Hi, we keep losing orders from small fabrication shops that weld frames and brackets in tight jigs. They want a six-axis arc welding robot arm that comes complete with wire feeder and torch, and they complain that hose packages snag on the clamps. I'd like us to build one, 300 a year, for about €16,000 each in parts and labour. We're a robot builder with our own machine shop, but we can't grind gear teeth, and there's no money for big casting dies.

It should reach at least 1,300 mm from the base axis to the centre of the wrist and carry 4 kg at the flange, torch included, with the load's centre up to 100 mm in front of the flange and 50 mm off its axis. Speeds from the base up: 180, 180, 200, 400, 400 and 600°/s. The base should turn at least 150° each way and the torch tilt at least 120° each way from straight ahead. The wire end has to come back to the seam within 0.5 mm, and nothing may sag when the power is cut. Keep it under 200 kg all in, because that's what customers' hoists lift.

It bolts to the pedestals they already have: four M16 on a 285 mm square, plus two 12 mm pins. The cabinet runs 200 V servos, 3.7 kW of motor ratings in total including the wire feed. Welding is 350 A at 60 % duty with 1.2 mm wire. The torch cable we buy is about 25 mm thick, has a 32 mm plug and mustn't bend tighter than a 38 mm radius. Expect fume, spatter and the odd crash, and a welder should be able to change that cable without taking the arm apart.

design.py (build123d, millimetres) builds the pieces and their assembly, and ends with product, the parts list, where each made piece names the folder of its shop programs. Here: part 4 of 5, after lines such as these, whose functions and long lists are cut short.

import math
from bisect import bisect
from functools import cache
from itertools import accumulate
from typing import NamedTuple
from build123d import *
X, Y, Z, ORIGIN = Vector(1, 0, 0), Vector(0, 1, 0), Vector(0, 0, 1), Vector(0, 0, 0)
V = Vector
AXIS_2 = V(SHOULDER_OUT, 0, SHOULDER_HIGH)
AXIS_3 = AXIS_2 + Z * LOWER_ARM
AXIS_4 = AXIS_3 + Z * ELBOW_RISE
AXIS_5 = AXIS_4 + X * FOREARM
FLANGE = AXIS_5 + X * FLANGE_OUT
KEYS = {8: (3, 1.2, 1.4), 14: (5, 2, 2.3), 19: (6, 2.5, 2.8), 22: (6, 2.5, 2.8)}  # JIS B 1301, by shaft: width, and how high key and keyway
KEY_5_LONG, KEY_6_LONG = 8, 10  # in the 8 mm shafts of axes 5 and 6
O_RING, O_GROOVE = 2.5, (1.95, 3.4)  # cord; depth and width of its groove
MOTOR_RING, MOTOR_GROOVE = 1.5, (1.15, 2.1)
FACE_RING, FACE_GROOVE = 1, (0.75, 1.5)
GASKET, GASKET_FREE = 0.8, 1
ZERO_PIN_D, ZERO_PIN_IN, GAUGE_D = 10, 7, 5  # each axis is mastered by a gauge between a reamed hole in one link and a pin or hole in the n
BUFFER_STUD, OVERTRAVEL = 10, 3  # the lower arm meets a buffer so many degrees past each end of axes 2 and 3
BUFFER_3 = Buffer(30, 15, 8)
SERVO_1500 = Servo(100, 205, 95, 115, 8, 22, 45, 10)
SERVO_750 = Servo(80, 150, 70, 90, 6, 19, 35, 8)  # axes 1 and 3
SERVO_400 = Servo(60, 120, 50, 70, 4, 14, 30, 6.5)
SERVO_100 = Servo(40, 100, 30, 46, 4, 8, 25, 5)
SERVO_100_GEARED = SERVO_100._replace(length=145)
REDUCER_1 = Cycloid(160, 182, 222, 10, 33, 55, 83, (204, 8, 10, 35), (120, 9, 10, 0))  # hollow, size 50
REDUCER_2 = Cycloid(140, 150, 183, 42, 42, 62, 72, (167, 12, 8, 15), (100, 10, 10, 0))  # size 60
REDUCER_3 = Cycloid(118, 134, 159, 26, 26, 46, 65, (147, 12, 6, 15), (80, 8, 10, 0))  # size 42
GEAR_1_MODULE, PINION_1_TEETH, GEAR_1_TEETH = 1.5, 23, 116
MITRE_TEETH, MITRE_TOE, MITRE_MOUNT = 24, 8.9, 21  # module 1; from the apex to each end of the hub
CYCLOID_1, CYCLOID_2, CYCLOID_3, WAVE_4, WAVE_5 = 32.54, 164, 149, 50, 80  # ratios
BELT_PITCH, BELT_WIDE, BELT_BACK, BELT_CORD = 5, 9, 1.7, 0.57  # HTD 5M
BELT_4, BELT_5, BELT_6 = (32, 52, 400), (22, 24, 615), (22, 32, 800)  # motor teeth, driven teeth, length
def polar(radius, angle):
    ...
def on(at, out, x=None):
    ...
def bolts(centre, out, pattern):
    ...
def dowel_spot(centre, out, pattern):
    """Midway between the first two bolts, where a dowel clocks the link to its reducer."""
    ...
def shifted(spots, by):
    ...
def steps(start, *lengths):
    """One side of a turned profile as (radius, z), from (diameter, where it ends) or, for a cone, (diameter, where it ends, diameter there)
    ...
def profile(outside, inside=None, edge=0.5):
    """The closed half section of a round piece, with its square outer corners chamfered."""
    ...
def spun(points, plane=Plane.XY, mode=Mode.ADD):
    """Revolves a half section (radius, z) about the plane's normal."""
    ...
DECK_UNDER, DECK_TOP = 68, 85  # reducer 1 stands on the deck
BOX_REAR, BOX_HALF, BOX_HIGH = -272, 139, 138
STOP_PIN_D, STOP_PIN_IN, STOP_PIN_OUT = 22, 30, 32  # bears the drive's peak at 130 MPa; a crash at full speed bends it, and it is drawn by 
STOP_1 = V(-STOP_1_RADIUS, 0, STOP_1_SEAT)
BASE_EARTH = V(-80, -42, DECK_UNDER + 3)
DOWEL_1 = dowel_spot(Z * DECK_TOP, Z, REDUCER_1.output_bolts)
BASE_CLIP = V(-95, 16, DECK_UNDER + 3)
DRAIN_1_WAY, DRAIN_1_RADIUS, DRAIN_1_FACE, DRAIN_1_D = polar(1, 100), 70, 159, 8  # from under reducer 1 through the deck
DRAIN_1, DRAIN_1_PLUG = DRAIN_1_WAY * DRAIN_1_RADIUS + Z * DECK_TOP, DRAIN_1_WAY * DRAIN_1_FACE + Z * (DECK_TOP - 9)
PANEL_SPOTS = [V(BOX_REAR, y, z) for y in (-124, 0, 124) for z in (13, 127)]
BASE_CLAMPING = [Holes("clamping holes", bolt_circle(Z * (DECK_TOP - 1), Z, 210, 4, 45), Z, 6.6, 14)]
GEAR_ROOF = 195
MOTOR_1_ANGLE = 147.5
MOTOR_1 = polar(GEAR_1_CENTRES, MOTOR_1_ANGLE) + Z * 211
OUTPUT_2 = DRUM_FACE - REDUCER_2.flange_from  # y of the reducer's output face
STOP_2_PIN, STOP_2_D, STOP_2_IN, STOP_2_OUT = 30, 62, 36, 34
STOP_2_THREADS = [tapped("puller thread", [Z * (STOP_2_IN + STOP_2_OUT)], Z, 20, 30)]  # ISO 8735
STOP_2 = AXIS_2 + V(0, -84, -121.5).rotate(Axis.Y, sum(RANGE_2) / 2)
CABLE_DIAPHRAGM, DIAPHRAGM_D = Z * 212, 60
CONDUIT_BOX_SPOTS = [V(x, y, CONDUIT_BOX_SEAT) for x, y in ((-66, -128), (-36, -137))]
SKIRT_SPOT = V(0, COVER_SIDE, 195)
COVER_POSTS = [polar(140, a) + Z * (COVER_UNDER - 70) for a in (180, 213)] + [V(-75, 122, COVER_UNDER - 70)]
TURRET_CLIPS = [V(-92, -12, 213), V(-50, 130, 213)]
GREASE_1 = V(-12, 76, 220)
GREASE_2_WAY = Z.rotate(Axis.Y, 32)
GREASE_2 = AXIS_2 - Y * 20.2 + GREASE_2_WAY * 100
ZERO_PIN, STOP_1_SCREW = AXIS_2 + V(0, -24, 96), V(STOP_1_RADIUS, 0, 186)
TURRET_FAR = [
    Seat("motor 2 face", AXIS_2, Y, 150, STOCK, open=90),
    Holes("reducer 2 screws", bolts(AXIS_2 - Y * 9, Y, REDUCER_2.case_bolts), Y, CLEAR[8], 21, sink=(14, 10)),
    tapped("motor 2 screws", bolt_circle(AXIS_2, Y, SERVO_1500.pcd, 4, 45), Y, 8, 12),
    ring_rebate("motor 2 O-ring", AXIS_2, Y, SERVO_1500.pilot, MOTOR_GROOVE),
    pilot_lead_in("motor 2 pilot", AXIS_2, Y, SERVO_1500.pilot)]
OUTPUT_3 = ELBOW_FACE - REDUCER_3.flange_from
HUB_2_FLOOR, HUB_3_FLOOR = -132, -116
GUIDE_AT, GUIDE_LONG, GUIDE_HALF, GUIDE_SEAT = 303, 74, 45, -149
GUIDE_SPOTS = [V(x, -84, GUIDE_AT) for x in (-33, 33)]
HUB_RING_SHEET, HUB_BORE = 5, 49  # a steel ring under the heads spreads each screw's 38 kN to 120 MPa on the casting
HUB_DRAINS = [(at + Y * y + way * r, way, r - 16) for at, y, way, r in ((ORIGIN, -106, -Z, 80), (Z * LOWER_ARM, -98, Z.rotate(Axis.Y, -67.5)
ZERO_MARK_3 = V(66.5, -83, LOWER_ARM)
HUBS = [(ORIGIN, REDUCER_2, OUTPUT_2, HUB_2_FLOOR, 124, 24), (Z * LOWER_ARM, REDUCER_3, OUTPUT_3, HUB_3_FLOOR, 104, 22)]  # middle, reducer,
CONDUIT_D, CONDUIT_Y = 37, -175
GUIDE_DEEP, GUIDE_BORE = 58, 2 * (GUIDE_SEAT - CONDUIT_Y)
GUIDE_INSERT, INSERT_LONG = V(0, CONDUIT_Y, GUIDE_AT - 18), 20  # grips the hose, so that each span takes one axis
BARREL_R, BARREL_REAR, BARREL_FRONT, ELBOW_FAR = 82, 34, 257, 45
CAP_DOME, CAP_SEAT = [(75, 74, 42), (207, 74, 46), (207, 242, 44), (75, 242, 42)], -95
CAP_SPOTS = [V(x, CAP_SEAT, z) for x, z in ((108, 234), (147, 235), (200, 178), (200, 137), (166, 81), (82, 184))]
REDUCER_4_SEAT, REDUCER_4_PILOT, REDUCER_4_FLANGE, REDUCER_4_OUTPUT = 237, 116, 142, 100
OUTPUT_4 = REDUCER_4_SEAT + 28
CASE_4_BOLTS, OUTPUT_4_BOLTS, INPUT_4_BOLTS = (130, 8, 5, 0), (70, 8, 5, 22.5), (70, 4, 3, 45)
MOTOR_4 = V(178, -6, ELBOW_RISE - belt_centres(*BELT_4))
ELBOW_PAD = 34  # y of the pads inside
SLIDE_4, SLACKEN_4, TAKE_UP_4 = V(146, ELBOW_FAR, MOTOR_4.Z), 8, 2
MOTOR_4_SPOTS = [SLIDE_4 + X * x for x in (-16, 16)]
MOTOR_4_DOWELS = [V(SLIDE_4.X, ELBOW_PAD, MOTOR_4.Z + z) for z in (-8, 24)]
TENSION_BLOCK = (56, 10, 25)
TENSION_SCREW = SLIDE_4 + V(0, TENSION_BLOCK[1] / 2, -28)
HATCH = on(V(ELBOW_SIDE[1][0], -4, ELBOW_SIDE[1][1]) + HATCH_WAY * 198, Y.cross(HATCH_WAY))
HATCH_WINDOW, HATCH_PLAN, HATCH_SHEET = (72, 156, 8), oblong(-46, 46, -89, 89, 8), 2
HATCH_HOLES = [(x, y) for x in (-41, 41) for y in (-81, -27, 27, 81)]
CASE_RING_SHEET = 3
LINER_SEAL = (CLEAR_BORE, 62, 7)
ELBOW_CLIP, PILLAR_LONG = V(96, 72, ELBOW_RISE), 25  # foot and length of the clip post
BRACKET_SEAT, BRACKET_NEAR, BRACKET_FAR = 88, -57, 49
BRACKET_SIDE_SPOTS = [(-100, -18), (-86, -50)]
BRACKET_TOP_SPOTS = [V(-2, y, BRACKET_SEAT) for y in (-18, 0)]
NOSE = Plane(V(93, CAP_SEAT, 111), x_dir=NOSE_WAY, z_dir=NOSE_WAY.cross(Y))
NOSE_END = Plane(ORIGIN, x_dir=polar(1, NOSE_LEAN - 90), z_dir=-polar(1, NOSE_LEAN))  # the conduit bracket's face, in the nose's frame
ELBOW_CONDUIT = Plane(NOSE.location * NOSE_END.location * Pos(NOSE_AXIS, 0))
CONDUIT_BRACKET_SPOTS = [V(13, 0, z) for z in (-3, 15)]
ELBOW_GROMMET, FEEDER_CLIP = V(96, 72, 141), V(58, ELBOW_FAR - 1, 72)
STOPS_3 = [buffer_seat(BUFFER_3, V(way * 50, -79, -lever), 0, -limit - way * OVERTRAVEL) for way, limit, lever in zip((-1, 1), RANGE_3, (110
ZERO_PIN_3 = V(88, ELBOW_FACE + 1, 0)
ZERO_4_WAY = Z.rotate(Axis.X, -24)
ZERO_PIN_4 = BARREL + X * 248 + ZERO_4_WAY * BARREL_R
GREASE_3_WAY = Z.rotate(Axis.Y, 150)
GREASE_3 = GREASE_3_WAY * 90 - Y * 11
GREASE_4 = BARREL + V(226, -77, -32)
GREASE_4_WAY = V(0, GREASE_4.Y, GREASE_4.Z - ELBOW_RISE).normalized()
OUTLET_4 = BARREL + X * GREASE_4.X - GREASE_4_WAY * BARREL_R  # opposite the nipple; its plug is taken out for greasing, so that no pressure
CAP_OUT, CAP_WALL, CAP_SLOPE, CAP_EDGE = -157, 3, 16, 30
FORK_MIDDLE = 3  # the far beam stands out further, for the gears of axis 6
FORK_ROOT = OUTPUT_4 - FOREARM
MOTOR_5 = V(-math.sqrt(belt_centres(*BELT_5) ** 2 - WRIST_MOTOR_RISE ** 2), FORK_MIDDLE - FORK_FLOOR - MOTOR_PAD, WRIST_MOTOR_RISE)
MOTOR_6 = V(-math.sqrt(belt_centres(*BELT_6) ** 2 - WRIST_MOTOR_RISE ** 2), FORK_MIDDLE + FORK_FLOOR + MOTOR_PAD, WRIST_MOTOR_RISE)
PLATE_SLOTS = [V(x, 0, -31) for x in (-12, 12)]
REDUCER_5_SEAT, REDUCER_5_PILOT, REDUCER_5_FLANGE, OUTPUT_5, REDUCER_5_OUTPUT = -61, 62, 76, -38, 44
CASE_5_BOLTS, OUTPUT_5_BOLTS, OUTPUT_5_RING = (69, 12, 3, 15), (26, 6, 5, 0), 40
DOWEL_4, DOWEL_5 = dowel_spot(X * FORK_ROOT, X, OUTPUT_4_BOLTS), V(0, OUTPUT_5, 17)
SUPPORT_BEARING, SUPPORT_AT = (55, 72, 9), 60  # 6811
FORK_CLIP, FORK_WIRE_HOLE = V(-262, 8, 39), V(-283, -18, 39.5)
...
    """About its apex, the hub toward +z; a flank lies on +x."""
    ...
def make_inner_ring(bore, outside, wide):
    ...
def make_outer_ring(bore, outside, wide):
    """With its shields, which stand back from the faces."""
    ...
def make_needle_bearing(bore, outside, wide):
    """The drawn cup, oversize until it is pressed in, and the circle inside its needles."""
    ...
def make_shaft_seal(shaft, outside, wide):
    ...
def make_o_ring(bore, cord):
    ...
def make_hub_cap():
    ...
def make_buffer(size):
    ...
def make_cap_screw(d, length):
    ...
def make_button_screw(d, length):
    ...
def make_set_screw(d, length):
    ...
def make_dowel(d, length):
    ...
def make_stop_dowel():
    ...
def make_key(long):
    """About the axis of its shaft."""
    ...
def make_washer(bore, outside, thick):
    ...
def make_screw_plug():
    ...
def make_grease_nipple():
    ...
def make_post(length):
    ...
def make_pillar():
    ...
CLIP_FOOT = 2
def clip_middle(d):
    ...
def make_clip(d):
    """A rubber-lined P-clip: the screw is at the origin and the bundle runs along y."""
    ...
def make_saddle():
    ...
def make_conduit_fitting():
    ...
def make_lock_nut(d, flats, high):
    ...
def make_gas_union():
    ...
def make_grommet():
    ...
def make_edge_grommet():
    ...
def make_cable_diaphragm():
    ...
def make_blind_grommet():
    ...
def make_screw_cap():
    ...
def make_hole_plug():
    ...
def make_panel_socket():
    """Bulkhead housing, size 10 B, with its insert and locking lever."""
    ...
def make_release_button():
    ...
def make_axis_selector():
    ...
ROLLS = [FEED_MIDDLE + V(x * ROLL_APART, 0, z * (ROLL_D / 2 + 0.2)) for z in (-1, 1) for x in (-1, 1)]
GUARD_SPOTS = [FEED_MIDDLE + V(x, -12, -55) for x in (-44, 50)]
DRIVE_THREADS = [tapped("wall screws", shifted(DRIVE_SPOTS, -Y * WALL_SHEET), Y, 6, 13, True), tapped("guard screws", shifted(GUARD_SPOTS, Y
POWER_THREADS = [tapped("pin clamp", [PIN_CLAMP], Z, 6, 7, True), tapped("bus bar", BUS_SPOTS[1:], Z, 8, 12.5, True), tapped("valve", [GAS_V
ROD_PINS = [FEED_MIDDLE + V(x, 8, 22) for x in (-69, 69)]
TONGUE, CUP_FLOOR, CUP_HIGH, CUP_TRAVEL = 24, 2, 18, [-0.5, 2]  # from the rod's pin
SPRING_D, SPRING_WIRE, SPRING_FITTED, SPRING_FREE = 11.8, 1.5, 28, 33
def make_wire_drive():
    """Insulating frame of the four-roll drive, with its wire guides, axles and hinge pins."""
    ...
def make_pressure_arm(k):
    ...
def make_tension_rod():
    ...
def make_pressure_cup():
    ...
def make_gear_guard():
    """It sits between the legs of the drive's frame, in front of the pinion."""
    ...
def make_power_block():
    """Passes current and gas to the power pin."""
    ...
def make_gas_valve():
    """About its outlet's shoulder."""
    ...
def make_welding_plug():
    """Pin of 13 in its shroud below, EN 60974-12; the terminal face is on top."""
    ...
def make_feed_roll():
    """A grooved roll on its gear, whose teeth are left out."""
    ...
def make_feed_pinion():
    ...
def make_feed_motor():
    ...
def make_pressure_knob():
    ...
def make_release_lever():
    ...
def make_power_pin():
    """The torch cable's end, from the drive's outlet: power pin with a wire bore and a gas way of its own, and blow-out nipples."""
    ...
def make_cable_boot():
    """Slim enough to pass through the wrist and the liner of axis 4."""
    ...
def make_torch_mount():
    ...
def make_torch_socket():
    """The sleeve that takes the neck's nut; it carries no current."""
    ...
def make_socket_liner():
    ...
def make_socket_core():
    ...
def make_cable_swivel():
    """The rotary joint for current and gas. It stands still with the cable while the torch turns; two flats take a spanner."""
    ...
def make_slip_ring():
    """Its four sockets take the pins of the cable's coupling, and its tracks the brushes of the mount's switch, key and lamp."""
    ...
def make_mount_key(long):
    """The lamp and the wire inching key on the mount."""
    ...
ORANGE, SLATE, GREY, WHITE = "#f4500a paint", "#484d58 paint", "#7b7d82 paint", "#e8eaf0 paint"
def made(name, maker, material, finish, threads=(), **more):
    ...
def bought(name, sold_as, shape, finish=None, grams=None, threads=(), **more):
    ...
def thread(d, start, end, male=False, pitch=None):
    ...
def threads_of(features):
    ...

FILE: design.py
made("Pinion shaft", make_pinion_shaft, "case-hardening steel 16MnCr5", "steel")
made("Bearing spacer", make_bearing_spacer, "steel C45", "steel")
made("Fitted spacer", make_fitted_spacer, "steel C45", "steel")

made("Pinion sleeve", make_pinion_sleeve, "alloy steel 42CrMo4", "steel")
made("Mitre shaft", make_mitre_shaft, "case-hardening steel 16MnCr5", "steel")
made("Ring gear", make_ring_gear, "alloy steel 42CrMo4", "steel")
made("Tool flange", make_tool_flange, "alloy steel 42CrMo4", "steel")
made("Nose cap", make_nose_cap, "aluminium 6061-T6", ORANGE)
made("Nose gasket", make_nose_gasket, "rubber NBR", "black rubber")
made("Feeder bracket", make_feeder_bracket, "mild steel S235", SLATE)
made("Bracket cheek", make_bracket_cheek, "mild steel S235", SLATE)
made("Feeder insulator", make_feeder_insulator, "phenolic laminate", "#3c3f46 plastic")
made("Feeder wall", make_feeder_wall, "aluminium 5052-H32", "aluminium")
made("Feeder hood", make_feeder_hood, "steel DC01", SLATE)
made("Bus bar", make_bus_bar, "copper", "nickel")
made("Hood end", make_hood_end, "steel DC01", SLATE)
made("Insulating disc", make_insulating_disc, "phenolic laminate", "#cfcfcf plastic")
made("Mount cap", make_mount_cap, "acetal (POM)", "#45484e plastic", [thread(MOUNT_THREAD, Z * MOUNT_FRONT, Z * 67, pitch=1)])
made("Neck plug", make_neck_plug, "brass C360", "brass")
made("Neck insulator", make_neck_insulator, "phenolic laminate", "#45484e plastic")
made("Neck nut", make_neck_nut, "brass C360", "#ff860d paint", [thread(NUT_THREAD, Z * 93, Z * 110, pitch=1.5)])
made("Torch neck", make_torch_neck, "copper", "copper", [thread(NECK_D, X * NECK_CORNER + NECK_WAY * NECK_END, X * NECK_CORNER + NECK_WAY * (NECK_END - NECK_THREADED), True, 1)], set=True)
made("Neck jacket", make_neck_jacket, "stainless steel 304", "stainless steel", set=True)
made("Nozzle seat", make_nozzle_seat, "brass C360", "nickel", [thread(NOZZLE_THREAD, Z * SEAT_END, Z * (NOZZLE_FROM + 3), True, 1)])
made("Tip holder", make_tip_holder, "brass C360", "brass", [thread(NECK_D, Z * HOLDER_FROM, Z * HOLDER_RELIEF[1], pitch=1), thread(6, Z * 126, Z * 117)])
made("Gas nozzle", make_gas_nozzle, "copper", "nickel", [thread(NOZZLE_THREAD, Z * NOZZLE_FROM, Z * (SEAT_END + 2), pitch=1)])

SERVOS = {
    "Servo 1500 W": (SERVO_1500, "AC servo motor 200 V 1500 W 4.78 N m, 3000 rpm, 5000 at most, 24 V brake 7.8 N m, absolute encoder, oil-sealed shaft", 6200),
    "Servo 750 W": (SERVO_750, "AC servo motor 200 V 750 W 2.39 N m, 3000 rpm, 6000 at most, 24 V brake 2.5 N m, absolute encoder, oil-sealed shaft", 3100),
    "Servo 400 W": (SERVO_400, "AC servo motor 200 V 400 W 1.27 N m, 3000 rpm, 6000 at most, 24 V brake 1.6 N m, absolute encoder", 1600),
    "Servo 100 W": (SERVO_100, "AC servo motor 200 V 100 W 0.32 N m, 3000 rpm, 6000 at most, 24 V brake 0.32 N m, absolute encoder", 700),
    "Geared servo 100 W": (SERVO_100_GEARED, "AC servo gear motor 200 V 100 W with 8:1 gearhead of 3 arcmin, 2.4 N m, 24 V brake 2.5 N m, absolute encoder", 1050)}
for servo, (size, sold_as, grams) in SERVOS.items():
    mouth, way = servo_socket(size)
    bought(servo + " stator", sold_as, (make_servo, size), "#7d828c paint", 0.8 * grams, [thread(23, mouth, mouth - way * 10, True, 1)] * (size.side > 60))
    bought(servo + " rotor", sold_as, (make_rotor, size), "steel", 0.2 * grams, [thread(6, -Z * size.reach, Z * (16 - size.reach))] * (size.side > 60))
for axis, unit, size, ratio, grams, gear in ((1, REDUCER_1, "50 hollow", CYCLOID_1, 14600, (make_hollow_input_1,)), (2, REDUCER_2, "60", CYCLOID_2, 8900, (make_input_gear, SERVO_1500)), (3, REDUCER_3, "42", CYCLOID_3, 6300, (make_input_gear, SERVO_750))):
    sold_as = f"cycloidal reducer size {size}, {ratio}:1, with angular contact main bearings and seal"
    bought(f"Reducer {axis} case", sold_as, (make_cycloid_case, unit), ORANGE if axis == 2 else "steel", 0.33 * grams, threads_of(cycloid_threads(unit)[:axis > 1]))
    bought(f"Reducer {axis} output", sold_as, (make_cycloid_output, unit), "steel", 0.63 * grams, threads_of(cycloid_threads(unit)[1:]))
    bought(f"Reducer {axis} input", sold_as, gear, "steel", 0.04 * grams, threads_of(INPUT_1_THREADS * (axis == 1)))
sold_as = f"large-bore strain wave reducer size 32, {WAVE_4}:1, bore {WAVE_4_BORE}, with crossed roller bearing and seals"
bought("Reducer 4 case", sold_as, (make_wave_case_4,), "steel", 1400, threads_of(WAVE_4_THREADS[2:]))
bought("Reducer 4 flexspline", sold_as, (make_wave_output_4,), "steel", 800, threads_of(WAVE_4_THREADS[:1]))
bought("Reducer 4 wave generator", sold_as, (make_wave_generator_4,), "steel", 400, threads_of(WAVE_4_THREADS[1:2]))
sold_as = f"strain wave reducer size 17, {WAVE_5}:1, with crossed roller bearing, output seal and O-ring grooves"
bought("Reducer 5 case", sold_as, (make_wave_case_5,), "steel", 280)
bought("Reducer 5 flexspline", sold_as, (make_wave_output_5,), "steel", 110)
bought("Reducer 5 wave generator", sold_as, (make_wave_generator_5,), "steel", 70)
for axis, belt in ((4, BELT_4), (5, BELT_5), (6, BELT_6)):
    bought(f"Belt {axis}", f"toothed belt HTD 5M, {belt[2]} long, {BELT_WIDE} wide", (make_belt, *belt), "black rubber", belt[2] // 28, material="rubber")
bought("Mitre gear", f"hardened and ground mitre bevel gear, matched in pairs, module 1, {MITRE_TEETH} teeth, bore 8 with keyway", (make_mitre_gear,), "steel", 20, threads_of(MITRE_THREADS))
BEARINGS = {"Bearing 698": ("BEARING 698", SMALL_BEARING, 0), "Bearing 608": ("BEARING 608", MITRE_BEARING, 0),
            "Support bearing": ("sealed ball bearing 6811, 55 x 72 x 9", SUPPORT_BEARING, 42), "Crossed roller bearing": ("crossed roller bearing 70 x 86 x 8", ROLLER_BEARING, 50)}
for bearing, (sold_as, size, grams) in BEARINGS.items():
    bought(bearing + " inner ring", sold_as, (make_inner_ring, *size), "steel", grams)
    bought(bearing + " outer ring", sold_as, (make_outer_ring, *size), "steel", grams)
for size in ((58, 72, 8), (55, 63, 5), (75, 85, 5), LINER_SEAL, INPUT_SEAL):
    bought(f"Shaft seal {size[0]}", "radial shaft seal NBR {} x {} x {}".format(*size), (make_shaft_seal, *size), "black rubber", 1 if size is INPUT_SEAL else 15, material="rubber NBR")
bought("Needle bearing", "drawn cup needle roller bearing HK 0606, 6 x 10 x 6", (make_needle_bearing, *NEEDLE_BEARING), "steel", 1.5)
bought("Hub cap", "sealing end cap 47 x 10", (make_hub_cap,), "zinc steel", 20)
bought(f"Stop buffer {BUFFER_3.d}", f"polyurethane bump stop {BUFFER_3.d} x {BUFFER_3.high}, 90 Shore A, on a steel plate with stud M{BUFFER_3.stud}", (make_buffer, BUFFER_3), "#e2600f plastic", 25, [thread(BUFFER_3.stud, ORIGIN, -Z * BUFFER_STUD, True)])
bought("Stop bush", f"polyurethane buffer bush {STOP_2_PIN} x {STOP_2_D} x {STOP_2_OUT}, 90 Shore A", (make_washer, STOP_2_PIN - 0.6, STOP_2_D, STOP_2_OUT), "#e2600f plastic", 94, material="polyurethane rubber")
bought("Stop dowel", f"hardened dowel pin with internal thread ISO 8735, {STOP_2_PIN} m6 x {STOP_2_IN + STOP_2_OUT}", (make_stop_dowel,), "steel", 295, threads_of(STOP_2_THREADS), material="bearing steel 100Cr6")
bought("Stop sleeve", f"polyurethane bush {STOP_PIN_D} x 30 x {STOP_PIN_OUT}, 90 Shore A", (make_washer, STOP_PIN_D - 0.4, 30, STOP_PIN_OUT), "black rubber", 12, material="polyurethane rubber")
bought("Zero pin", "ISO2338 10x16", (make_dowel, ZERO_PIN_D, 16))
bought("Tool dowel", "ISO2338 5x12", (make_dowel, 5, 12))
bought("Shaft end washer", "shaft end washer 6.4 x 26 x 2.5", (make_washer, 6.4, 26, 2.5), "steel", 10)
LOCK_WASHER, FLAT_WASHER, SPRING_WASHER = 0.6, 2, 2
bought("Bus bar washer", f"hardened washer 8.4 x 20 x {FLAT_WASHER}", (make_washer, 8.4, 20, FLAT_WASHER), "zinc steel", 4)
bought("Conical washer", f"conical washer DIN 6796, 8.4 x 18 x {SPRING_WASHER}, 2.6 high until it is drawn flat", (make_washer, 8.4, 18, SPRING_WASHER), "zinc steel", 3)
bought("Earth lock washer", "serrated lock washer DIN 6798 A 5.3", (make_washer, 5.3, 10, LOCK_WASHER), "zinc steel", 0.3)
bought("Earth screw", "ISO7380 M5x6", (make_button_screw, 5, 6), "zinc steel")
bought("Grease plug", "hexagon socket screw plug M10 with sealing coat", (make_screw_plug,), "zinc steel", 5, [thread(10, ORIGIN, -Z * 10, True)])
bought("Grease nipple", "cone grease nipple DIN 71412 A, M10", (make_grease_nipple,), "zinc steel", 8, [thread(10, ORIGIN, -Z * 6, True)])
for length in (20, BELT_GUARD_POST, 40, 70):
    bought(f"Post {length}", f"hexagon spacer post M5 x {length}, male and female", (make_post, length), "zinc steel", 0.4 * length, [thread(5, ORIGIN, -Z * 8, True), thread(5, Z * length, Z * (length - 12))])
bought("Pillar", f"hexagon spacer post M5 x {PILLAR_LONG}, female", (make_pillar,), "zinc steel", 6, [thread(5, ORIGIN, Z * PILLAR_LONG)])
bought("Board standoff", f"STANDOFF M3x{BOARD_STANDOFF}", (make_washer, 3, 4.2, BOARD_STANDOFF))
bought("Hose saddle", "pipe saddle 22", (make_saddle,), WHITE, 20)
bought("Conduit fitting", "gland for protective sleeve 36, M40 x 1.5", (make_conduit_fitting,), "black plastic", 35, [thread(40, ORIGIN, -Z * 16, True, 1.5)])
bought("Clamp insert", f"split rubber clamp insert {CONDUIT_D} x {GUIDE_BORE} x {INSERT_LONG}", (make_washer, CONDUIT_D, GUIDE_BORE + 1, INSERT_LONG), "black rubber", 26, material="rubber NBR")
for d, flats, high, pitch, grams in ((40, 46, 6, 1.5, 28), (22, 27, 5, 1, 9), (16, 19, 4, 1, 4), (14, 17, 4, 1, 3), (12, 14, 2.5, 0.75, 1.2), (5, 8, 5, 0.8, 1.4)):
    bought(f"Lock nut M{d}", f"lock nut M{d} x {pitch}", (make_lock_nut, d, flats, high), "nickel", grams, [thread(d, ORIGIN, Z * high, pitch=pitch)])
bought("Gas union", "push-in bulkhead union for 6 mm hose, M14 x 1", (make_gas_union,), "nickel", 25, [thread(14, ORIGIN, -Z * 16, True, 1)])
bought("Weld nut", "weld nut M4, DIN 929", (make_lock_nut, 4, 9, 3.5), SLATE, 1.5, [thread(4, ORIGIN, Z * 3.5)], material="mild steel S235")
bought("Grommet", "cable bush 12 x 30, split", (make_grommet,), "black rubber", 18, material="rubber")
bought("Edge grommet", "split cable grommet 8.5 x 25 for a wall of 5", (make_edge_grommet,), "black rubber", 4, material="rubber")
bought("Cable diaphragm", f"split diaphragm grommet {DIAPHRAGM_D} x 8", (make_cable_diaphragm,), "black rubber", 11, material="rubber NBR")
bought("Blind grommet", f"blind grommet {HOOD_HOLE_D} for a wall of {HOOD_SHEET}", (make_blind_grommet,), "black rubber", 0.8, material="rubber NBR")
bought("Screw cap", "push-in insulating plug for a hole of 9", (make_screw_cap,), "#cfcfcf plastic", 0.4, material="silicone")
bought("Hole plug", "push-in plug for a hole of 6.6", (make_hole_plug,), "black rubber", 0.7, material="rubber NBR")
bought("Panel socket", "heavy-duty bulkhead socket size 10 B, 42 poles 10 A and earth", (make_panel_socket,), "#c9d2e6 paint", 260)
bought("Power socket", "modular heavy-duty bulkhead socket size 10 B, 250 V: 4 poles 40 A, 8 poles 16 A, 17 poles 10 A and earth", (make_panel_socket,), "#c9d2e6 paint", 290)
bought("Brake release button", "shrouded push button 12 mm, 24 V 3 A, normally open", (make_release_button,), "steel", 12, [thread(12, ORIGIN, -Z * 12, True, 0.75)])
bought("Axis selector", "key-operated rotary switch 16 mm, 24 V 2 A, off and six ways, key free only at off", (make_axis_selector,), "steel", 35, [thread(SELECTOR_D, ORIGIN, -Z * 12, True, 1)])
bought("Motor plug", "M23 hybrid servo plug, 4 poles 30 A, 8 signal poles and a screen contact round the encoder's, with a gland for the sleeve", (make_motor_plug,), "#7d828c paint", 90, [thread(23, -Z * 9, ORIGIN, pitch=1)])
sold_as = "four-roll wire drive with 42 V 100 W motor, encoder, gearbox, insulating frame and torch connector"
bought("Wire drive frame", sold_as, (make_wire_drive,), WHITE.replace("paint", "plastic"), 780, threads_of(DRIVE_THREADS))
PRESSURE_ARMS = [bought(f"{side} pressure arm", sold_as, (make_pressure_arm, k), WHITE.replace("paint", "plastic"), 90) for k, side in enumerate(("Inlet", "Outlet"))]
bought("Tension rod", sold_as, (make_tension_rod,), "zinc steel", 20, [thread(6, Z * 70, Z * 48, True)])
bought("Power block", sold_as, (make_power_block,), "brass", 270, threads_of(POWER_THREADS))
bought("Gear guard", "gear guard of the four-roll wire drive", (make_gear_guard,), "#45484e plastic", 12)
bought("Feed roll", sold_as, (make_feed_roll,), "blackened steel", 190)
bought("Feed pinion", sold_as, (make_feed_pinion,), "blackened steel", 300)
bought("Feed motor", sold_as, (make_feed_motor,), "black paint", 1100)
bought("Pressure cup", "spring cup of the four-roll wire drive", (make_pressure_cup,), "zinc steel", 9)
bought("Pressure spring", f"compression spring {SPRING_WIRE} x {SPRING_D}, {SPRING_FREE} mm free, 9.4 N/mm", (make_washer, SPRING_D - 2 * SPRING_WIRE, SPRING_D, SPRING_FITTED), "steel", 3, material="spring steel")
bought("Pressure knob", "adjusting knob M6 of the four-roll wire drive", (make_pressure_knob,), WHITE, 25, [thread(6, Z * (TONGUE + CUP_FLOOR + SPRING_FITTED), Z * 74)])
bought("Release lever", sold_as, (make_release_lever,), "blackened steel", 15)
bought("Gas valve", "solenoid gas valve 42 V 7 W, normally shut, outlet M10, push-in inlet for 6 mm hose", (make_gas_valve,), "black plastic", 120, [thread(10, ORIGIN, -Y * 8, True)])
bought("Welding plug", "insulated panel plug 400 A for welding cable of 50 to 70 mm2", (make_welding_plug,), "brass", 130, [thread(22, ORIGIN, Z * 23, True, 1), thread(8, Z * 30, Z * 15)])
bought("Neck liner", "coiled steel wire liner 1.8 x 4, cut to length", (neck_tube, 4, 1.8, LINER_FROM, TIP_FROM), "steel", 20, flexible=True)
bought("Neck sleeve", "PTFE tube 12 x 14, 260 C, cut to length", (neck_tube, JACKET_BORE - 0.1, NECK_D + 0.1, PLUG_END, SEAT_END - 0.2), "white plastic", 18, material="PTFE", flexible=True)
bought("Ceramic washer", "alumina insulating washer 12.2 x 19 x 3", (make_washer, 12.2, 19, 3), "white ceramic", 2, material="ceramic")
sold_as = "torch cable plug 350 A with gas nipples and control lead"
bought("Power pin", sold_as, (make_power_pin,), "brass", 130)
bought("Cable boot", sold_as, (make_cable_boot,), "#45484e plastic", 70)
sold_as = "collision sensor torch mount 350 A with rotary power joint, four-way slip ring, insulated socket, switch, lamp and inching key"
bought("Torch mount", sold_as, (make_torch_mount,), WHITE, 520, [thread(MOUNT_THREAD, Z * MOUNT_FRONT, Z * 66, True, 1)])
bought("Torch socket", sold_as, (make_torch_socket,), "brass", 420, [thread(NUT_THREAD, Z * SOCKET_COLLAR, Z * SOCKET_END, True, 1.5)])
bought("Socket liner", sold_as, (make_socket_liner,), "black plastic", 20)
bought("Socket core", sold_as, (make_socket_core,), "brass", 190)
bought("Cable swivel", sold_as, (make_cable_swivel,), "brass", 70)
bought("Slip ring", sold_as, (make_slip_ring,), "black plastic", 15)
bought("Mount lamp", sold_as, (make_mount_key, 18), "#d8141e plastic", 2)
bought("Inching key", sold_as, (make_mount_key, 22), "#45484e plastic", 2)


@cache
def make_contact_tip():
    with BuildPart() as tip:
        spun(profile(steps(TIP_FROM, (6, 126), (8, 141), (8, TIP_END, 5)), steps(TIP_FROM, (3, TIP_FROM + 2, 1.4), (1.4, TIP_END)), 0.3))
    return tip.part


bought("Contact tip", "contact tip M6 x 28 for 1.2 mm wire, CuCrZr", (make_contact_tip,), "copper", 9, [thread(6, Z * 126, Z * 120, True)])

# ================================================================ every copy, in the order of assembly
PLACES, BODIES, JOINS, ORDER = {}, {"base": []}, [], []
BENCH = [ORDER]


def copy(piece, body, place=Plane.XY):
    PLACES.setdefault(piece, []).append(place.location if isinstance(place, Plane) else Location(place))
    BODIES.setdefault(body, []).append(name := f"{piece}-{len(PLACES[piece])}")
    return name


def step(names, way=None, travel=60, **more):
    BENCH[-1].append({"put": names, **({"from": list(way), "travel": travel} if way else {}), **more})
    return names


def fit(piece, body, place=Plane.XY, way=None, travel=60, press=None, **more):
    name = copy(piece, body, place)
    step([name], way, travel, **more)
    if press:
        JOINS.append([name, press, "press"])
    return name


def begin(group):
    BENCH[-1].append({"group": group, "steps": []})
    BENCH.append(BENCH[-1][-1]["steps"])


def end(way=None, travel=60, **more):
    BENCH.pop()
    step(["@" + BENCH[-1][-1]["group"]], way, travel, **more)


SCREWS = {"Cap screw": ("ISO4762", make_cap_screw), "Button screw": ("ISO7380", make_button_screw), "Set screw": ("ISO4026", make_set_screw)}


def screw(body, d, length, spots, out, kind="Cap screw", sunk=2, lock="thread lock"):
    """Everything on the arm shakes, so every screw is locked."""
    piece = bought(f"{kind} M{d}x{length}, {lock}", f"{SCREWS[kind][0]} M{d}x{length}", (SCREWS[kind][1], d, length), "zinc steel")
    return step([copy(piece, body, on(p, out)) for p in spots], out, length + sunk)


def fit_o_ring(body, bore, cord, place, travel=10):
    fit(bought(f"O-ring {bore}", f"ORING {bore}x{cord}", (make_o_ring, bore, cord), material="rubber NBR"), body, place, place.z_dir, travel)


def fit_key(body, shaft, middle, long):
    fit(bought(f"Key {long}", f"parallel key 3 x 3 x {long}, round ends", (make_key, long), "steel", 0.06 * long), body, shaft.offset(middle), shaft.x_dir, 5)


def fit_dowel(body, seat, d, length, at, out, sunk):
    fit(bought(f"Dowel {d}x{length}", f"ISO2338 {d}x{length}", (make_dowel, d, length)), body, on(at - out * sunk, out), out, sunk + 2, seat)


def fit_zero_pin(body, seat, at, out):
    fit("Zero pin", body, on(at - out * ZERO_PIN_IN, out), out, 20, seat)


def fit_bearing(name, place, way, travel, inner, outer):
    """inner and outer: the ring's body and the copy that it is pressed to."""
    rings = [copy(f"{name} {ring} ring", body, place) for ring, (body, seat) in (("inner", inner), ("outer", outer))]
    JOINS.extend([ring, seat, "press"] for ring, (body, seat) in zip(rings, (inner, outer)))
    step(rings, way, travel)


def fit_servo(name, body, axis, place, length):
    size = SERVOS[name][0]
    parts = [copy(name + " stator", body, place), copy(name + " rotor", f"rotor {axis}", place)]
    if size.side > 60:
        begin(f"motor {axis}")
        step(parts)
        fit_o_ring(body, size.pilot, MOTOR_RING, on(place.offset(-MOTOR_GROOVE[0] / 2).origin, -place.z_dir), size.reach + 5)
        fit(f"Reducer {axis} input", f"rotor {axis}", place, -place.z_dir, size.reach + 5)
        screw(f"rotor {axis}", 6, 20, [place.offset(-size.reach - 10).origin], -place.z_dir)
        end(place.z_dir, 80)
    else:
        step(parts, place.z_dir, size.reach + 30)
    screw(body, size.screw, length, [place.from_local_coords(p) for p in servo_spots(size)], place.z_dir)


def fit_pulley(teeth, body, place, bore=8):
    piece = bought(f"Pulley {teeth} teeth" + f", bore {bore}" * (bore > 8), f"steel timing pulley HTD 5M, {teeth} teeth, bore {bore} with keyway", (make_pulley, teeth, bore), "blackened steel", teeth ** 2 // 7, threads_of(pulley_threads(bore)))
    fit(piece, body, place, place.z_dir, 30)
    screw(body, 4, 8, [place.from_local_coords((bore / 2 + KEYS[bore][1] + 8, 0, PULLEY_WIDE / 2))], place.x_dir, "Set screw", 20)


def fit_belt(axis, body, driven, motor, out):
    fit(f"Belt {axis}", body, on(driven, out, (motor - driven - out * (motor - driven).dot(out)).normalized()), in_place="wound")  # an endless belt, looped on and tensioned at the motor


def fit_cycloid(axis, unit, place, case, output):
    begin(f"reducer {axis}")
    step([copy(f"Reducer {axis} case", case, place), copy(f"Reducer {axis} output", output, place)])
    fit_o_ring(case, unit.pilot - 4, O_RING, place.offset(o_ring_at(unit)), 40)
    end(-place.z_dir, 90)


CLIPS = {}


def fit_clip(name, body, d, place, length=8):
    piece = bought(f"Cable clip {d}", f"rubber-lined P-clip {d} mm", (make_clip, d), "zinc steel", d)
    CLIPS[name] = {"by": fit(piece, body, place, place.z_dir, 8), "at": list(place.from_local_coords(clip_middle(d))), "along": list(place.y_dir)}
    screw(body, 5, length, [place.origin + place.z_dir * CLIP_FOOT], place.z_dir, "Button screw")


def fit_post_clip(name, body, d, place, length):
    fit(f"Post {length}", body, place, place.z_dir, 2 * length)
    fit_clip(name, body, d, place.offset(length))


def fit_buffers(body, size, seats, about=ORIGIN):
    for seat in seats:
        fit(f"Stop buffer {size.d}", body, on(about + seat.origin, seat.z_dir, seat.x_dir), seat.z_dir, 15)


def fit_grease_plug(body, at, way):
    fit("Grease plug", body, on(at, way), way, 15)


def fit_gasket(piece, body, place, way, travel=20):
    """place lies on the seat, and the gasket is squeezed alike from both sides."""
    middle = place.origin + way * GASKET / 2
    fit(piece, body, on(middle - place.z_dir * GASKET_FREE / 2, place.z_dir, place.x_dir), way, travel)


def fit_hub(ring, unit, floor):
    fit(ring, "lower arm", on(floor, -Y), -Y, 30)
    screw("lower arm", 10, 65, bolts(floor - Y * HUB_RING_SHEET, Y, unit.output_bolts), -Y)
    fit("Hub cap", "lower arm", on(floor + Y * 7, -Y), -Y, 40, "Lower arm-1")


def fit_through_wall(piece, body, d, at, out, wall):
    fit(piece, body, on(at, out), out, 22)
    fit(f"Lock nut M{d}", body, on(at - out * wall, -out), -out, 18)


MOTORS = {1: on(MOTOR_1, Z, X), 2: on(AXIS_2, Y, -X), 3: on(AXIS_3 + Y * 10, Y, Z), 4: on(AXIS_3 + MOTOR_4, -X, Z), 5: on(AXIS_5 + MOTOR_5, Y, -X), 6: on(AXIS_5 + MOTOR_6, -Y, X)}

# ---------------------------------------------------------------- base and axis 1
fit("Base", "base")
fit("Cable sleeve", "base", way=Z, travel=130, press="Base-1")
fit_o_ring("base", 67, O_RING, on(Z * (DECK_TOP - O_GROOVE[0] / 2), Z), 130)
fit_o_ring("base", 10, MOTOR_RING, on(DRAIN_1 - Z * MOTOR_GROOVE[0] / 2, Z))
fit_grease_plug("base", DRAIN_1_PLUG, DRAIN_1_WAY)
for p in BASE_CLAMPING[0].spots:
    fit("Hole plug", "base", p, Z, 15, "Base-1")
fit("Stop pin", "base", STOP_1, Z, 35, "Base-1")
fit("Stop sleeve", "base", STOP_1, Z, 35, "Stop pin-1")
fit_dowel("base", "Base-1", 8, 16, DOWEL_1, Z, 8)
fit_post_clip("base", "base", 16, on(BASE_CLIP, -Z, -Y), 20)
fit("Earth lock washer", "base", on(BASE_EARTH, -Z), -Z, 10)
begin("turret")
fit("Turret", "turret")
fit("Shaft seal 58", "turret", on(Z * (GEAR_ROOF + 8), -Z), -Z, 80, "Turret-1")
screw("turret", 12, 20, [STOP_1_SCREW], -Z)  # its head meets the stop pin on the base
fit_zero_pin("turret", "Turret-1", ZERO_PIN, Z)
fit("Stop dowel", "turret", on(STOP_2 + Y * STOP_2_IN, -Y), -Y, 40, "Turret-1")
fit("Conduit box", "turret", way=Z, travel=30)
screw("turret", 6, 20, shifted(CONDUIT_BOX_SPOTS, -Z * 10), -Z)
begin("reducer 1")
place = on(Z * DECK_TOP, Z)
step([copy("Reducer 1 case", "turret", place), copy("Reducer 1 output", "base", place), copy("Reducer 1 input", "centre gear", place)])
fit_o_ring("turret", REDUCER_1.pilot - 4, O_RING, place.offset(o_ring_at(REDUCER_1)), 50)
fit("Centre gear", "centre gear", Z * GEAR_1_AT, Z, 20)
screw("centre gear", 5, 14, bolts(Z * (GEAR_1_AT + 7), Z, GEAR_1_BOLTS), Z)
end(-Z, 90)
screw("turret", 10, 40, bolts(Z * (DECK_TOP + REDUCER_1.flange_from), Z, REDUCER_1.case_bolts), -Z)
end(Z, 140)
screw("base", 10, 35, bolts(Z * DECK_UNDER, Z, REDUCER_1.output_bolts), -Z)
PINION_1_TURN = MOTOR_1_ANGLE + 180 + (MOTOR_1_ANGLE * GEAR_1_TEETH + 180) / PINION_1_TEETH
pinion_end = MOTOR_1 - Z * (PINION_1_LONG + ROTOR_SHOULDER)
begin("motor 1")
step([copy("Servo 750 W stator", "turret", MOTORS[1]), copy("Servo 750 W rotor", "rotor 1", on(MOTOR_1, Z, polar(1, PINION_1_TURN)))])
fit_o_ring("turret", SERVO_750.pilot, MOTOR_RING, on(MOTOR_1 - Z * MOTOR_GROOVE[0] / 2, -Z), SERVO_750.reach + 5)
fit("Motor pinion", "rotor 1", on(pinion_end, Z, polar(1, PINION_1_TURN)), -Z, 40)
fit("Shaft end washer", "rotor 1", on(pinion_end, -Z), -Z, 10)
screw("rotor 1", 6, 16, [pinion_end - Z * 2.5], -Z)
end(Z, 80)
screw("turret", 6, 16, [MOTORS[1].from_local_coords(p) for p in servo_spots(SERVO_750)], Z)

# ---------------------------------------------------------------- axis 2
fit_cycloid(2, REDUCER_2, on(AXIS_2 + Y * OUTPUT_2, Y), "turret", "lower arm")
screw("turret", 8, 35, TURRET_FAR[1].spots, Y)
fit_servo("Servo 1500 W", "turret", 2, MOTORS[2], 20)
fit_grease_plug("turret", GREASE_1, Z)
fit_grease_plug("turret", GREASE_2, GREASE_2_WAY)
fit("Stop bush", "turret", on(STOP_2, -Y), -Y, 40, "Stop dowel-1")
begin("lower arm")
fit("Lower arm", "lower arm", AXIS_2)
for at, unit, seat, *recess in HUBS:
    fit_dowel("lower arm", "Lower arm-1", 8, 16, AXIS_2 + dowel_spot(at + Y * seat, Y, unit.output_bolts), Y, 8)
    fit_o_ring("lower arm", HUB_BORE + 1, O_RING, on(AXIS_2 + at + Y * (seat - O_GROOVE[0] / 2), Y), 15)
for at, way, deep in HUB_DRAINS:
    fit_grease_plug("lower arm", AXIS_2 + at, way)
fit_zero_pin("lower arm", "Lower arm-1", AXIS_2 + ZERO_MARK_3, X)
end(-Y, 20)
fit_hub("Shoulder hub ring", REDUCER_2, AXIS_2 + Y * HUB_2_FLOOR)

# ---------------------------------------------------------------- axes 3 and 4
begin("elbow")
fit("Elbow housing", "elbow", AXIS_3)
fit_cycloid(3, REDUCER_3, on(AXIS_3 + Y * OUTPUT_3, Y), "elbow", "lower arm")
fit("Case ring", "elbow", on(MOTORS[3].origin, Y), Y, 50)
screw("elbow", 6, 60, bolts(MOTORS[3].origin + Y * CASE_RING_SHEET, Y, REDUCER_3.case_bolts), Y)
fit_servo("Servo 750 W", "elbow", 3, MOTORS[3], 16)
fit_buffers("elbow", BUFFER_3, STOPS_3, AXIS_3)
fit_zero_pin("elbow", "Elbow housing-1", AXIS_3 + ZERO_PIN_3, -Y)
fit_zero_pin("elbow", "Elbow housing-1", AXIS_3 + ZERO_PIN_4, ZERO_4_WAY)
fit("Shaft seal 50", "elbow", on(AXIS_4 + X * (BARREL_REAR + LINER_SEAL[2]), -X), -X, 15, "Elbow housing-1")
for p in MOTOR_4_DOWELS:
    fit_dowel("elbow", "Elbow housing-1", 5, 12, AXIS_3 + p + Y * (ELBOW_FAR - ELBOW_PAD), Y, ELBOW_FAR - ELBOW_PAD + 2.8)
fit("Grommet", "elbow", on(AXIS_3 + ELBOW_GROMMET, Y), Y, 40, "Elbow housing-1")
place = on(AXIS_3 + ELBOW_CLIP, -Y, -X)
fit("Pillar", "elbow", place, -Y, 20)

screw("elbow", 5, 16, [place.offset(-8).origin], Y, "Button screw")
fit_clip("elbow", "elbow", 8, place.offset(PILLAR_LONG))
OUTPUT_4_FACE = on(AXIS_4 + X * OUTPUT_4, -X)
begin("reducer 4")
step([copy("Reducer 4 case", "elbow", OUTPUT_4_FACE), copy("Reducer 4 flexspline", "forearm", OUTPUT_4_FACE), copy("Reducer 4 wave generator", "input 4", OUTPUT_4_FACE)])
fit("Hollow pulley", "input 4", OUTPUT_4_FACE.offset(HOLLOW_PULLEY_AT), -X, 20)
screw("input 4", 3, 20, bolts(OUTPUT_4_FACE.offset(HOLLOW_PULLEY_AT + 12).origin, X, INPUT_4_BOLTS), -X)
place = OUTPUT_4_FACE.offset(CASE_4_REAR)
step([copy(f"Post {BELT_GUARD_POST}", "elbow", place.location * Location(p)) for p in BELT_GUARD_SPOTS], -X, 40)
fit("Belt guard", "elbow", place.offset(BELT_GUARD_POST), -X, 10)  # the belt hangs on the pulley from here on
screw("elbow", 5, 12, [place.offset(BELT_GUARD_POST + BELT_GUARD_SHEET).from_local_coords(p) for p in BELT_GUARD_SPOTS], -X, "Button screw")
end(X, 110)
screw("elbow", 5, 22, bolts(AXIS_4 + X * (REDUCER_4_SEAT + 12), X, CASE_4_BOLTS), X)
begin("motor 4")
fit("Motor bracket", "elbow", AXIS_3 + MOTOR_4)
fit_servo("Servo 400 W", "elbow", 4, MOTORS[4], 12)
fit_pulley(BELT_4[0], "rotor 4", on(AXIS_3 + MOTOR_4 + X * 9, X, Z), SERVO_400.shaft)
end(path=[[0, -3, 0], list(HATCH.z_dir * 170)])
fit_belt(4, "elbow", OUTPUT_4_FACE.offset(HOLLOW_PULLEY_AT + 6).origin, AXIS_3 + MOTOR_4, X)
fit("Tension block", "elbow", AXIS_3 + SLIDE_4 + Y * TENSION_BLOCK[1] / 2, Y, 15)
screw("elbow", 4, 25, shifted(MOTOR_4_SPOTS, AXIS_3 + Y * TENSION_BLOCK[1]), Y, lock="nylon patch")  # drawn tight once the belt is tensioned
screw("elbow", 4, 30, [AXIS_3 + TENSION_SCREW], -Z, lock="nylon patch")
fit_grease_plug("elbow", AXIS_3 + GREASE_3, GREASE_3_WAY)
fit("Grease nipple", "elbow", on(AXIS_3 + GREASE_4, GREASE_4_WAY), GREASE_4_WAY, 15)
fit_grease_plug("elbow", AXIS_3 + OUTLET_4, -GREASE_4_WAY)
end(Y, 60)
fit_hub("Elbow hub ring", REDUCER_3, AXIS_3 + Y * HUB_3_FLOOR)
begin("fork")
fit("Forearm", "forearm", AXIS_5)
LINER = on(OUTPUT_4_FACE.origin, -X, Z)
begin("guide tube")
fit("Guide tube", "forearm", LINER)
fit("Cable liner", "forearm", LINER, -X, 110, "Guide tube-1")
fit_dowel("forearm", "Guide tube-1", 3, 6, LINER.from_local_coords(LINER_PIN), Y, 6)
end(-X, 30)
JOINS.append(["Guide tube-1", "Forearm-1", "press"])
fit_dowel("forearm", "Forearm-1", 5, 12, AXIS_5 + DOWEL_4, -X, 6)
JOINS.append([fit("Edge grommet", "forearm", on(AXIS_5 + FORK_WIRE_HOLE, -Z), -Z, 15), "Forearm-1", "snap"])
end(X, 250)
screw("forearm", 5, 25, bolts(AXIS_5 + X * (FORK_ROOT + 14), X, OUTPUT_4_BOLTS), X)

# ---------------------------------------------------------------- axes 5 and 6
APEX = AXIS_5 + PINION_6
ALONG_6 = on(AXIS_5, X)
begin("wrist")
fit("Wrist body", "wrist", AXIS_5)
fit("Shaft seal 55", "wrist", ALONG_6.offset(INNER_SEAL_AT), X, 40, "Wrist body-1")
fit("Needle bearing", "wrist", on(AXIS_5 + Y * POCKET_FLOOR, -Y), Y, 40, "Wrist body-1")
fit_dowel("wrist", "Wrist body-1", 3, 10, AXIS_5 + DOWEL_5, -Y, 5)
for p in NOSE_DOWELS:
    fit_dowel("wrist", "Wrist body-1", 3, 10, AXIS_5 + p, X, 5)
begin("pinion 6")
place = on(APEX, X)
fit("Pinion sleeve", "wrist", on(APEX, X, -Z))
fit_bearing("Bearing 698", place.offset(SPACER_TO), X, 10, ("pinion 6", "Pinion shaft-1"), ("wrist", "Pinion sleeve-1"))
fit("Bearing spacer", "pinion 6", place, -X, 35)
fit("Pinion shaft", "pinion 6", place, X, 55)  # pressed in while the spacer backs the inner ring
fit_bearing("Bearing 698", place.offset(SLEEVE_FROM), -X, 25, ("pinion 6", "Pinion shaft-1"), ("wrist", "Pinion sleeve-1"))  # by both rings at once
fit("Fitted spacer", "pinion 6", place.offset(MITRE_MOUNT), -X, 20)
fit_key("pinion 6", place, MITRE_KEYS[0], KEY_6_LONG)
end(X, 80)
screw("wrist", 4, 12, [AXIS_5 + V(p.X, p.Y, -SLEEVE_FLAT - 12) for p in SLEEVE_SPOTS], -Z, "Set screw")
fit("Mitre gear", "pinion 6", place, path=[[-13, 0, 0], [0, 40, 0]])  # both mitre gears go on with retaining compound, which takes up the keys' play
screw("pinion 6", 3, 4, [APEX + V(17, KEY_TOP + 4, 0)], Y, "Set screw")
begin("ring gear")
fit("Ring gear", "flange", ALONG_6)
fit_bearing("Crossed roller bearing", ALONG_6.offset(WRIST_FRONT - 8), X, 20, ("flange", "Ring gear-1"), ("wrist", "Wrist body-1"))
end(X, 40)
fit_gasket("Nose gasket", "wrist", ALONG_6.offset(WRIST_FACE), X)
fit("Nose cap", "wrist", ALONG_6.offset(WRIST_FRONT), X, 20)
screw("wrist", 3, 12, shifted(NOSE_SPOTS, AXIS_5 + X * (GASKET + NOSE_CAP_SEAT)), X)
fit("Shaft seal 75", "wrist", on(AXIS_5 + X * (WRIST_FRONT + NOSE_CAP_THICK), -X), X, 20, "Nose cap-1")
TOOL = on(FLANGE, X)
begin("tool flange")
fit("Tool flange", "flange", TOOL)
fit_dowel("flange", "Tool flange-1", 3, 10, TOOL.from_local_coords(DOWEL_6 - Z * 22), -X, 5)
fit("Tool dowel", "flange", on(TOOL.from_local_coords(TOOL_DOWEL - Z * 6), X), X, 15, "Tool flange-1")
end(X, 30)
screw("flange", 4, 25, bolts(FLANGE - X * 7, X, OUTPUT_6_BOLTS), X)
screw("wrist", 5, 6, shifted(WRIST_TOP_CUTS[0].spots, AXIS_5), Z, "Button screw")
for at, way, deep in WRIST_PORTS:
    screw("wrist", 5, 5, [AXIS_5 + at], way, "Set screw", lock="sealing coat")
end(X, 120)
OUTPUT_5_FACE = on(AXIS_5 + Y * OUTPUT_5, -Y)
begin("reducer 5")
step([copy("Reducer 5 case", "forearm", OUTPUT_5_FACE), copy("Reducer 5 flexspline", "wrist", OUTPUT_5_FACE)])
fit_o_ring("wrist", OUTPUT_5_RING, FACE_RING, on(OUTPUT_5_FACE.offset(FACE_GROOVE[0] / 2).origin, Y))
fit_o_ring("forearm", 57, MOTOR_RING, OUTPUT_5_FACE.offset(28 - MOTOR_GROOVE[0] / 2))
end(-Y, 60)
screw("wrist", 5, 16, bolts(OUTPUT_5_FACE.offset(6).origin, Y, OUTPUT_5_BOLTS), -Y)
NEAR_PULLEYS, FAR_PULLEYS = Y * (FORK_MIDDLE - PULLEY_FROM), Y * (FORK_MIDDLE + PULLEY_FROM)
begin("input 5")
place = on(AXIS_5 + Y * INPUT_CAP_AT, -Y)
fit("Input cap", "forearm", place)
fit("Shaft seal 8", "forearm", on(place.offset(9.5).origin, Y), -Y, 15, "Input cap-1")
screw("forearm", 5, 5, [place.from_local_coords(GREASE_5)], -Y, "Set screw", lock="sealing coat")
begin("input shaft")
fit("Input shaft", "input 5", OUTPUT_5_FACE.offset(13))
fit_bearing("Bearing 698", place, Y, 20, ("input 5", "Input shaft-1"), ("forearm", "Input cap-1"))
end(Y, 40)
fit_bearing("Bearing 698", place.offset(10), -Y, 25, ("input 5", "Input shaft-1"), ("forearm", "Input cap-1"))  # by both rings at once
for middle in INPUT_KEYS:
    fit_key("input 5", OUTPUT_5_FACE.offset(13), middle, KEY_5_LONG)
fit("Reducer 5 wave generator", "input 5", OUTPUT_5_FACE, Y, 20, "Input shaft-1")
fit_pulley(BELT_5[1], "input 5", on(AXIS_5 + NEAR_PULLEYS, -Y))
end(-Y, 50)
screw("forearm", 3, 16, bolts(place.offset(10).origin, Y, CASE_5_BOLTS), -Y)
begin("input 6")
fit("Trunnion", "wrist", on(AXIS_5 + Y * EAR_FAR, Y))
fit_bearing("Support bearing", on(AXIS_5 + Y * SUPPORT_AT, Y), -Y, 25, ("wrist", "Trunnion-1"), ("forearm", "Forearm-1"))
place = on(APEX, Y, -X)
fit_bearing("Bearing 608", place.offset(MITRE_BEARING_AT), -Y, 25, ("input 6", "Mitre shaft-1"), ("wrist", "Trunnion-1"))
begin("mitre shaft")
fit("Mitre shaft", "input 6", place)
fit_key("input 6", place, MITRE_KEYS[0], KEY_6_LONG)
fit("Mitre gear", "input 6", place, Y, 40)
screw("input 6", 3, 4, [APEX + V(-KEY_TOP - 4, 17, 0)], -X, "Set screw")
fit("Fitted spacer", "input 6", place.offset(MITRE_MOUNT), Y, 30)
end(-Y, 45)
fit("Shaft seal 8", "wrist", on(AXIS_5 + Y * (EAR_FAR + TRUNNION_HIGH), -Y), Y, 20, "Trunnion-1")
fit_o_ring("wrist", TRUNNION_RING, FACE_RING, on(AXIS_5 + Y * (EAR_FAR + FACE_GROOVE[0] / 2), -Y), 40)
fit_key("input 6", place, MITRE_KEYS[1], KEY_6_LONG)
end(Y, 70)
screw("wrist", 4, 25, shifted(TRUNNION_SPOTS, AXIS_5 + Y * 14), Y)
fit_pulley(BELT_6[1], "input 6", on(AXIS_5 + FAR_PULLEYS, Y, -X))
for axis, servo, belt, pulleys in ((5, "Servo 100 W", BELT_5, NEAR_PULLEYS), (6, "Geared servo 100 W", BELT_6, FAR_PULLEYS)):
    at, out = MOTORS[axis].origin, -MOTORS[axis].z_dir
    begin(f"motor {axis}")
    fit("Motor plate", "forearm", on(at, out, Z.cross(out)))
    fit_servo(servo, "forearm", axis, MOTORS[axis], 10)
    fit_pulley(belt[0], f"rotor {axis}", on(V(at.X, 0, at.Z) + pulleys, out, MOTORS[axis].x_dir))
    end(out, 180)
    screw("forearm", 4, 10, shifted(PLATE_SLOTS, at + out * MOTOR_PLATE_SHEET), out)
    fit_belt(axis, "forearm", AXIS_5 + pulleys + out * PULLEY_WIDE / 2, at, out)

# ---------------------------------------------------------------- wire feeder
begin("feeder bracket")
JOINS.append([fit("Feeder bracket", "elbow", AXIS_3), fit("Bracket cheek", "elbow", AXIS_3, Y, 20), "weld"])  # MAG fillet
end(-X, 160)
screw("elbow", 6, 14, [AXIS_3 + V(p.X, p.Y, BRACKET_TOP) for p in BRACKET_TOP_SPOTS], Z)
for y, out in ((BRACKET_NEAR - BRACKET_SHEET, -Y), (BRACKET_FAR + BRACKET_SHEET, Y)):
    screw("elbow", 6, 14, [AXIS_3 + V(x, y, z) for x, z in BRACKET_SIDE_SPOTS], out)
fit("Feeder insulator", "elbow", AXIS_3, Z, 30)
screw("elbow", 6, 16, shifted(INSULATOR_SPOTS, AXIS_3 - Z * BRACKET_SHEET), -Z)
fit("Welding plug", "elbow", AXIS_3 + WELD_PLUG, -Z, 35)
fit("Lock nut M22", "elbow", AXIS_3 + V(WELD_PLUG.X, WELD_PLUG.Y, FEEDER_FLOOR), Z, 20)
FEED_MOTOR = on(AXIS_3 + FEED_PINION, Y)
begin("feeder")
step([copy("Wire drive frame", "elbow", AXIS_3), copy("Power block", "elbow", AXIS_3), copy("Feed motor", "elbow", FEED_MOTOR), copy("Feed pinion", "feed pinion", FEED_MOTOR),
      *(copy(piece, f"pressure arm {k}", AXIS_3) for k, piece in enumerate(PRESSURE_ARMS, 1)), copy("Release lever", "pressure arm 1", AXIS_3),
      *(copy("Feed roll", f"feed roll {k}", on(AXIS_3 + p, Y)) for k, p in enumerate(ROLLS, 1)), *(copy("Tension rod", f"tension rod {k}", AXIS_3 + p) for k, p in enumerate(ROD_PINS, 1))])
JOINS.append(["Release lever-1", "Inlet pressure arm-1", "press"])
SPRING_FEET = shifted(ROD_PINS, AXIS_3 + Z * (TONGUE + CUP_FLOOR))
for k, (pin, foot) in enumerate(zip(ROD_PINS, SPRING_FEET), 1):
    fit("Pressure cup", f"pressure cup {k}", AXIS_3 + pin, Z, 50)
    fit("Pressure spring", f"tension rod {k}", foot, Z, 50)
    fit("Pressure knob", f"tension rod {k}", AXIS_3 + pin, Z, 35)
fit("Gear guard", "elbow", AXIS_3, -Y, 10)
screw("elbow", 4, 10, shifted(GUARD_SPOTS, AXIS_3), -Y, lock="nylon patch")
fit("Feeder wall", "elbow", AXIS_3, Y, 140)
screw("elbow", 6, 14, shifted(DRIVE_SPOTS, AXIS_3), Y)
fit("Gas valve", "elbow", AXIS_3 + GAS_VALVE, Y, 15)
end(Z, 60)
screw("elbow", 6, 16, shifted(WALL_SPOTS, AXIS_3 + Z * WALL_SHEET), Z)
fit("Bus bar", "elbow", AXIS_3, Z, 30)
for piece, under in (("Bus bar washer", BUS_THICK), ("Conical washer", BUS_THICK + FLAT_WASHER)):
    step([copy(piece, "elbow", AXIS_3 + p + Z * under) for p in BUS_SPOTS], Z, 10)
screw("elbow", 8, 18, shifted(BUS_SPOTS, AXIS_3 + Z * (BUS_THICK + FLAT_WASHER + SPRING_WASHER)), Z)

# ---------------------------------------------------------------- cable ways and covers
fit_through_wall("Conduit fitting", "turret", 40, TURRET_CONDUIT, X, 6)
place = Plane(Pos(AXIS_3) * NOSE.location)
fit("Conduit bracket", "elbow", place, -Y, 20)
screw("elbow", 5, 12, [place.from_local_coords(p - Y * CONDUIT_BRACKET_SHEET) for p in CONDUIT_BRACKET_SPOTS], -Y)
fit_through_wall("Conduit fitting", "elbow", 40, AXIS_3 + ELBOW_CONDUIT.origin, ELBOW_CONDUIT.z_dir, CONDUIT_BRACKET_SHEET)
fit_gasket("Cap gasket", "elbow", on(AXIS_3 + Y * CAP_SEAT, -Y), -Y, 110)
JOINS.append([fit("Slot seal", "elbow", Plane(place.location * NOSE_END.location), ELBOW_CONDUIT.z_dir, 25), "Conduit bracket-1", "glue"])  # self-adhesive
begin("conduit guide")
JOINS.append([fit("Conduit guide", "lower arm", AXIS_2 + V(0, GUIDE_SEAT, GUIDE_AT)), fit("Clamp insert", "lower arm", AXIS_2 + GUIDE_INSERT - Z * INSERT_LONG / 2, Y, 55), "clamp"])
end(-Y, 60)
screw("lower arm", 8, 80, shifted(GUIDE_SPOTS, AXIS_2), Y)
step([copy("Post 70", "turret", p) for p in COVER_POSTS], Z, 12)
fit_post_clip("turret", "turret", 16, on(TURRET_CLIPS[0], Z, -Y), 40)
fit_post_clip("far", "turret", 10, on(TURRET_CLIPS[1], Z, Y), 40)
fit_post_clip("feeder", "elbow", 10, on(AXIS_3 + FEEDER_CLIP, Y, -Z), 40)
fit_clip("forearm", "forearm", 8, on(AXIS_5 + FORK_CLIP, -Z, Y))
fit_clip("lead", "elbow", 4, on(AXIS_3 + LEAD_CLIP, -Z, -Y))
PLUGS = {}
for axis, body_, size in ((1, "turret", SERVO_750), (2, "turret", SERVO_1500), (3, "elbow", SERVO_750)):
    mouth, way = servo_socket(size)
    PLUGS[axis] = on(MOTORS[axis].from_local_coords(mouth), MOTORS[axis].from_local_coords(way) - MOTORS[axis].origin)
    fit("Motor plug", body_, PLUGS[axis], PLUGS[axis].z_dir, 12)
fit("Cable diaphragm", "turret", CABLE_DIAPHRAGM, Z, 25, "Turret-1")
BASE_LUG = BASE_EARTH - Z * LOCK_WASHER
fit("Earth screw", "base", on(BASE_LUG, -Z), -Z, 10)
begin("panel")
fit("Connector panel", "base")
for p in BOARD_SPOTS:
    fit("Board standoff", "base", on(p - X * BOARD_STANDOFF, X), -X, 20, "Connector panel-1")
step([copy(piece, "base", on(p, -X)) for piece, p in zip(("Power socket", "Panel socket"), SOCKETS)], -X, 20)
screw("base", 4, 10, [s + p - X * 5 for s in SOCKETS for p in SOCKET_SPOTS], -X)
fit_through_wall("Brake release button", "base", 12, RELEASE_BUTTON, -X, PANEL_SHEET)
fit_through_wall("Axis selector", "base", SELECTOR_D, AXIS_SELECTOR, -X, PANEL_SHEET)
EARTH_LUG = EARTH_STUD + X * (PANEL_SHEET + LOCK_WASHER)
fit("Earth lock washer", "base", on(EARTH_STUD + X * PANEL_SHEET, X), X, 10)
fit("Earth screw", "base", on(EARTH_LUG, X), X, 10)
fit("Encoder board", "base", BOARD, X, 20)
screw("base", 3, 8, shifted(BOARD_SPOTS, X * BOARD_THICK), X)
fit("Panel gasket", "base", way=X, travel=40)
end(-X, 60)
screw("base", 5, 14, shifted(PANEL_SPOTS, X * (PANEL_OUT - BOX_REAR)), -X)
begin("turret cover")
fit("Turret cover", "turret")
fit_through_wall("Gas union", "turret", 14, GAS_UNION, -Y, COVER_SHEET)
fit("Hose saddle", "turret", on(SADDLE, Z, SADDLE_WAY), Z, 10)
screw("turret", 5, 12, shifted(SADDLE_SPOTS, Z * 2), Z, "Button screw")
fit_clip("hose package", "turret", 36, on(RING_CLIP, Z, -Y), 12)
step([copy("Lock nut M5", "turret", on(p - Z * COVER_SHEET, -Z)) for p in (*SADDLE_SPOTS, RING_CLIP)], -Z, 10)
end(Z, 200)
screw("turret", 5, 12, [V(p.X, p.Y, COVER_TOP) for p in COVER_POSTS], Z, "Button screw")
screw("turret", 4, 10, shifted([*COVER_SIDE_SPOTS, SKIRT_SPOT], -Y * COVER_SHEET), -Y, "Button screw")
fit("Elbow cap", "elbow", AXIS_3 - Y * GASKET, -Y, 110)
screw("elbow", 4, 12, shifted(CAP_SPOTS, AXIS_3 - Y * (GASKET + CAP_WALL)), -Y, lock="nylon patch")  # thread lock would crack the ABS
place = on(AXIS_3 + HATCH.origin, HATCH.z_dir)
fit_gasket("Hatch gasket", "elbow", place, place.z_dir)
fit("Hatch cover", "elbow", place.offset(GASKET), place.z_dir, 20)
screw("elbow", 4, 10, [place.offset(GASKET + HATCH_SHEET).from_local_coords(p) for p in HATCH_HOLES], place.z_dir, "Button screw")
begin("hood")
fit("Feeder hood", "elbow", AXIS_3)
for p in HOOD_LIP_SPOTS:
    JOINS.append([fit("Weld nut", "elbow", on(AXIS_3 + p + Y * HOOD_SHEET, Y), Y, 10), "Feeder hood-1", "weld"])
for x, way in ((FEEDER_REAR, -X), (FEEDER_FRONT - HOOD_SHEET, X)):
    JOINS.append([fit("Hood end", "elbow", on(AXIS_3 + X * x, X), way, 20), "Feeder hood-1", "weld"])  # TIG, ground flush
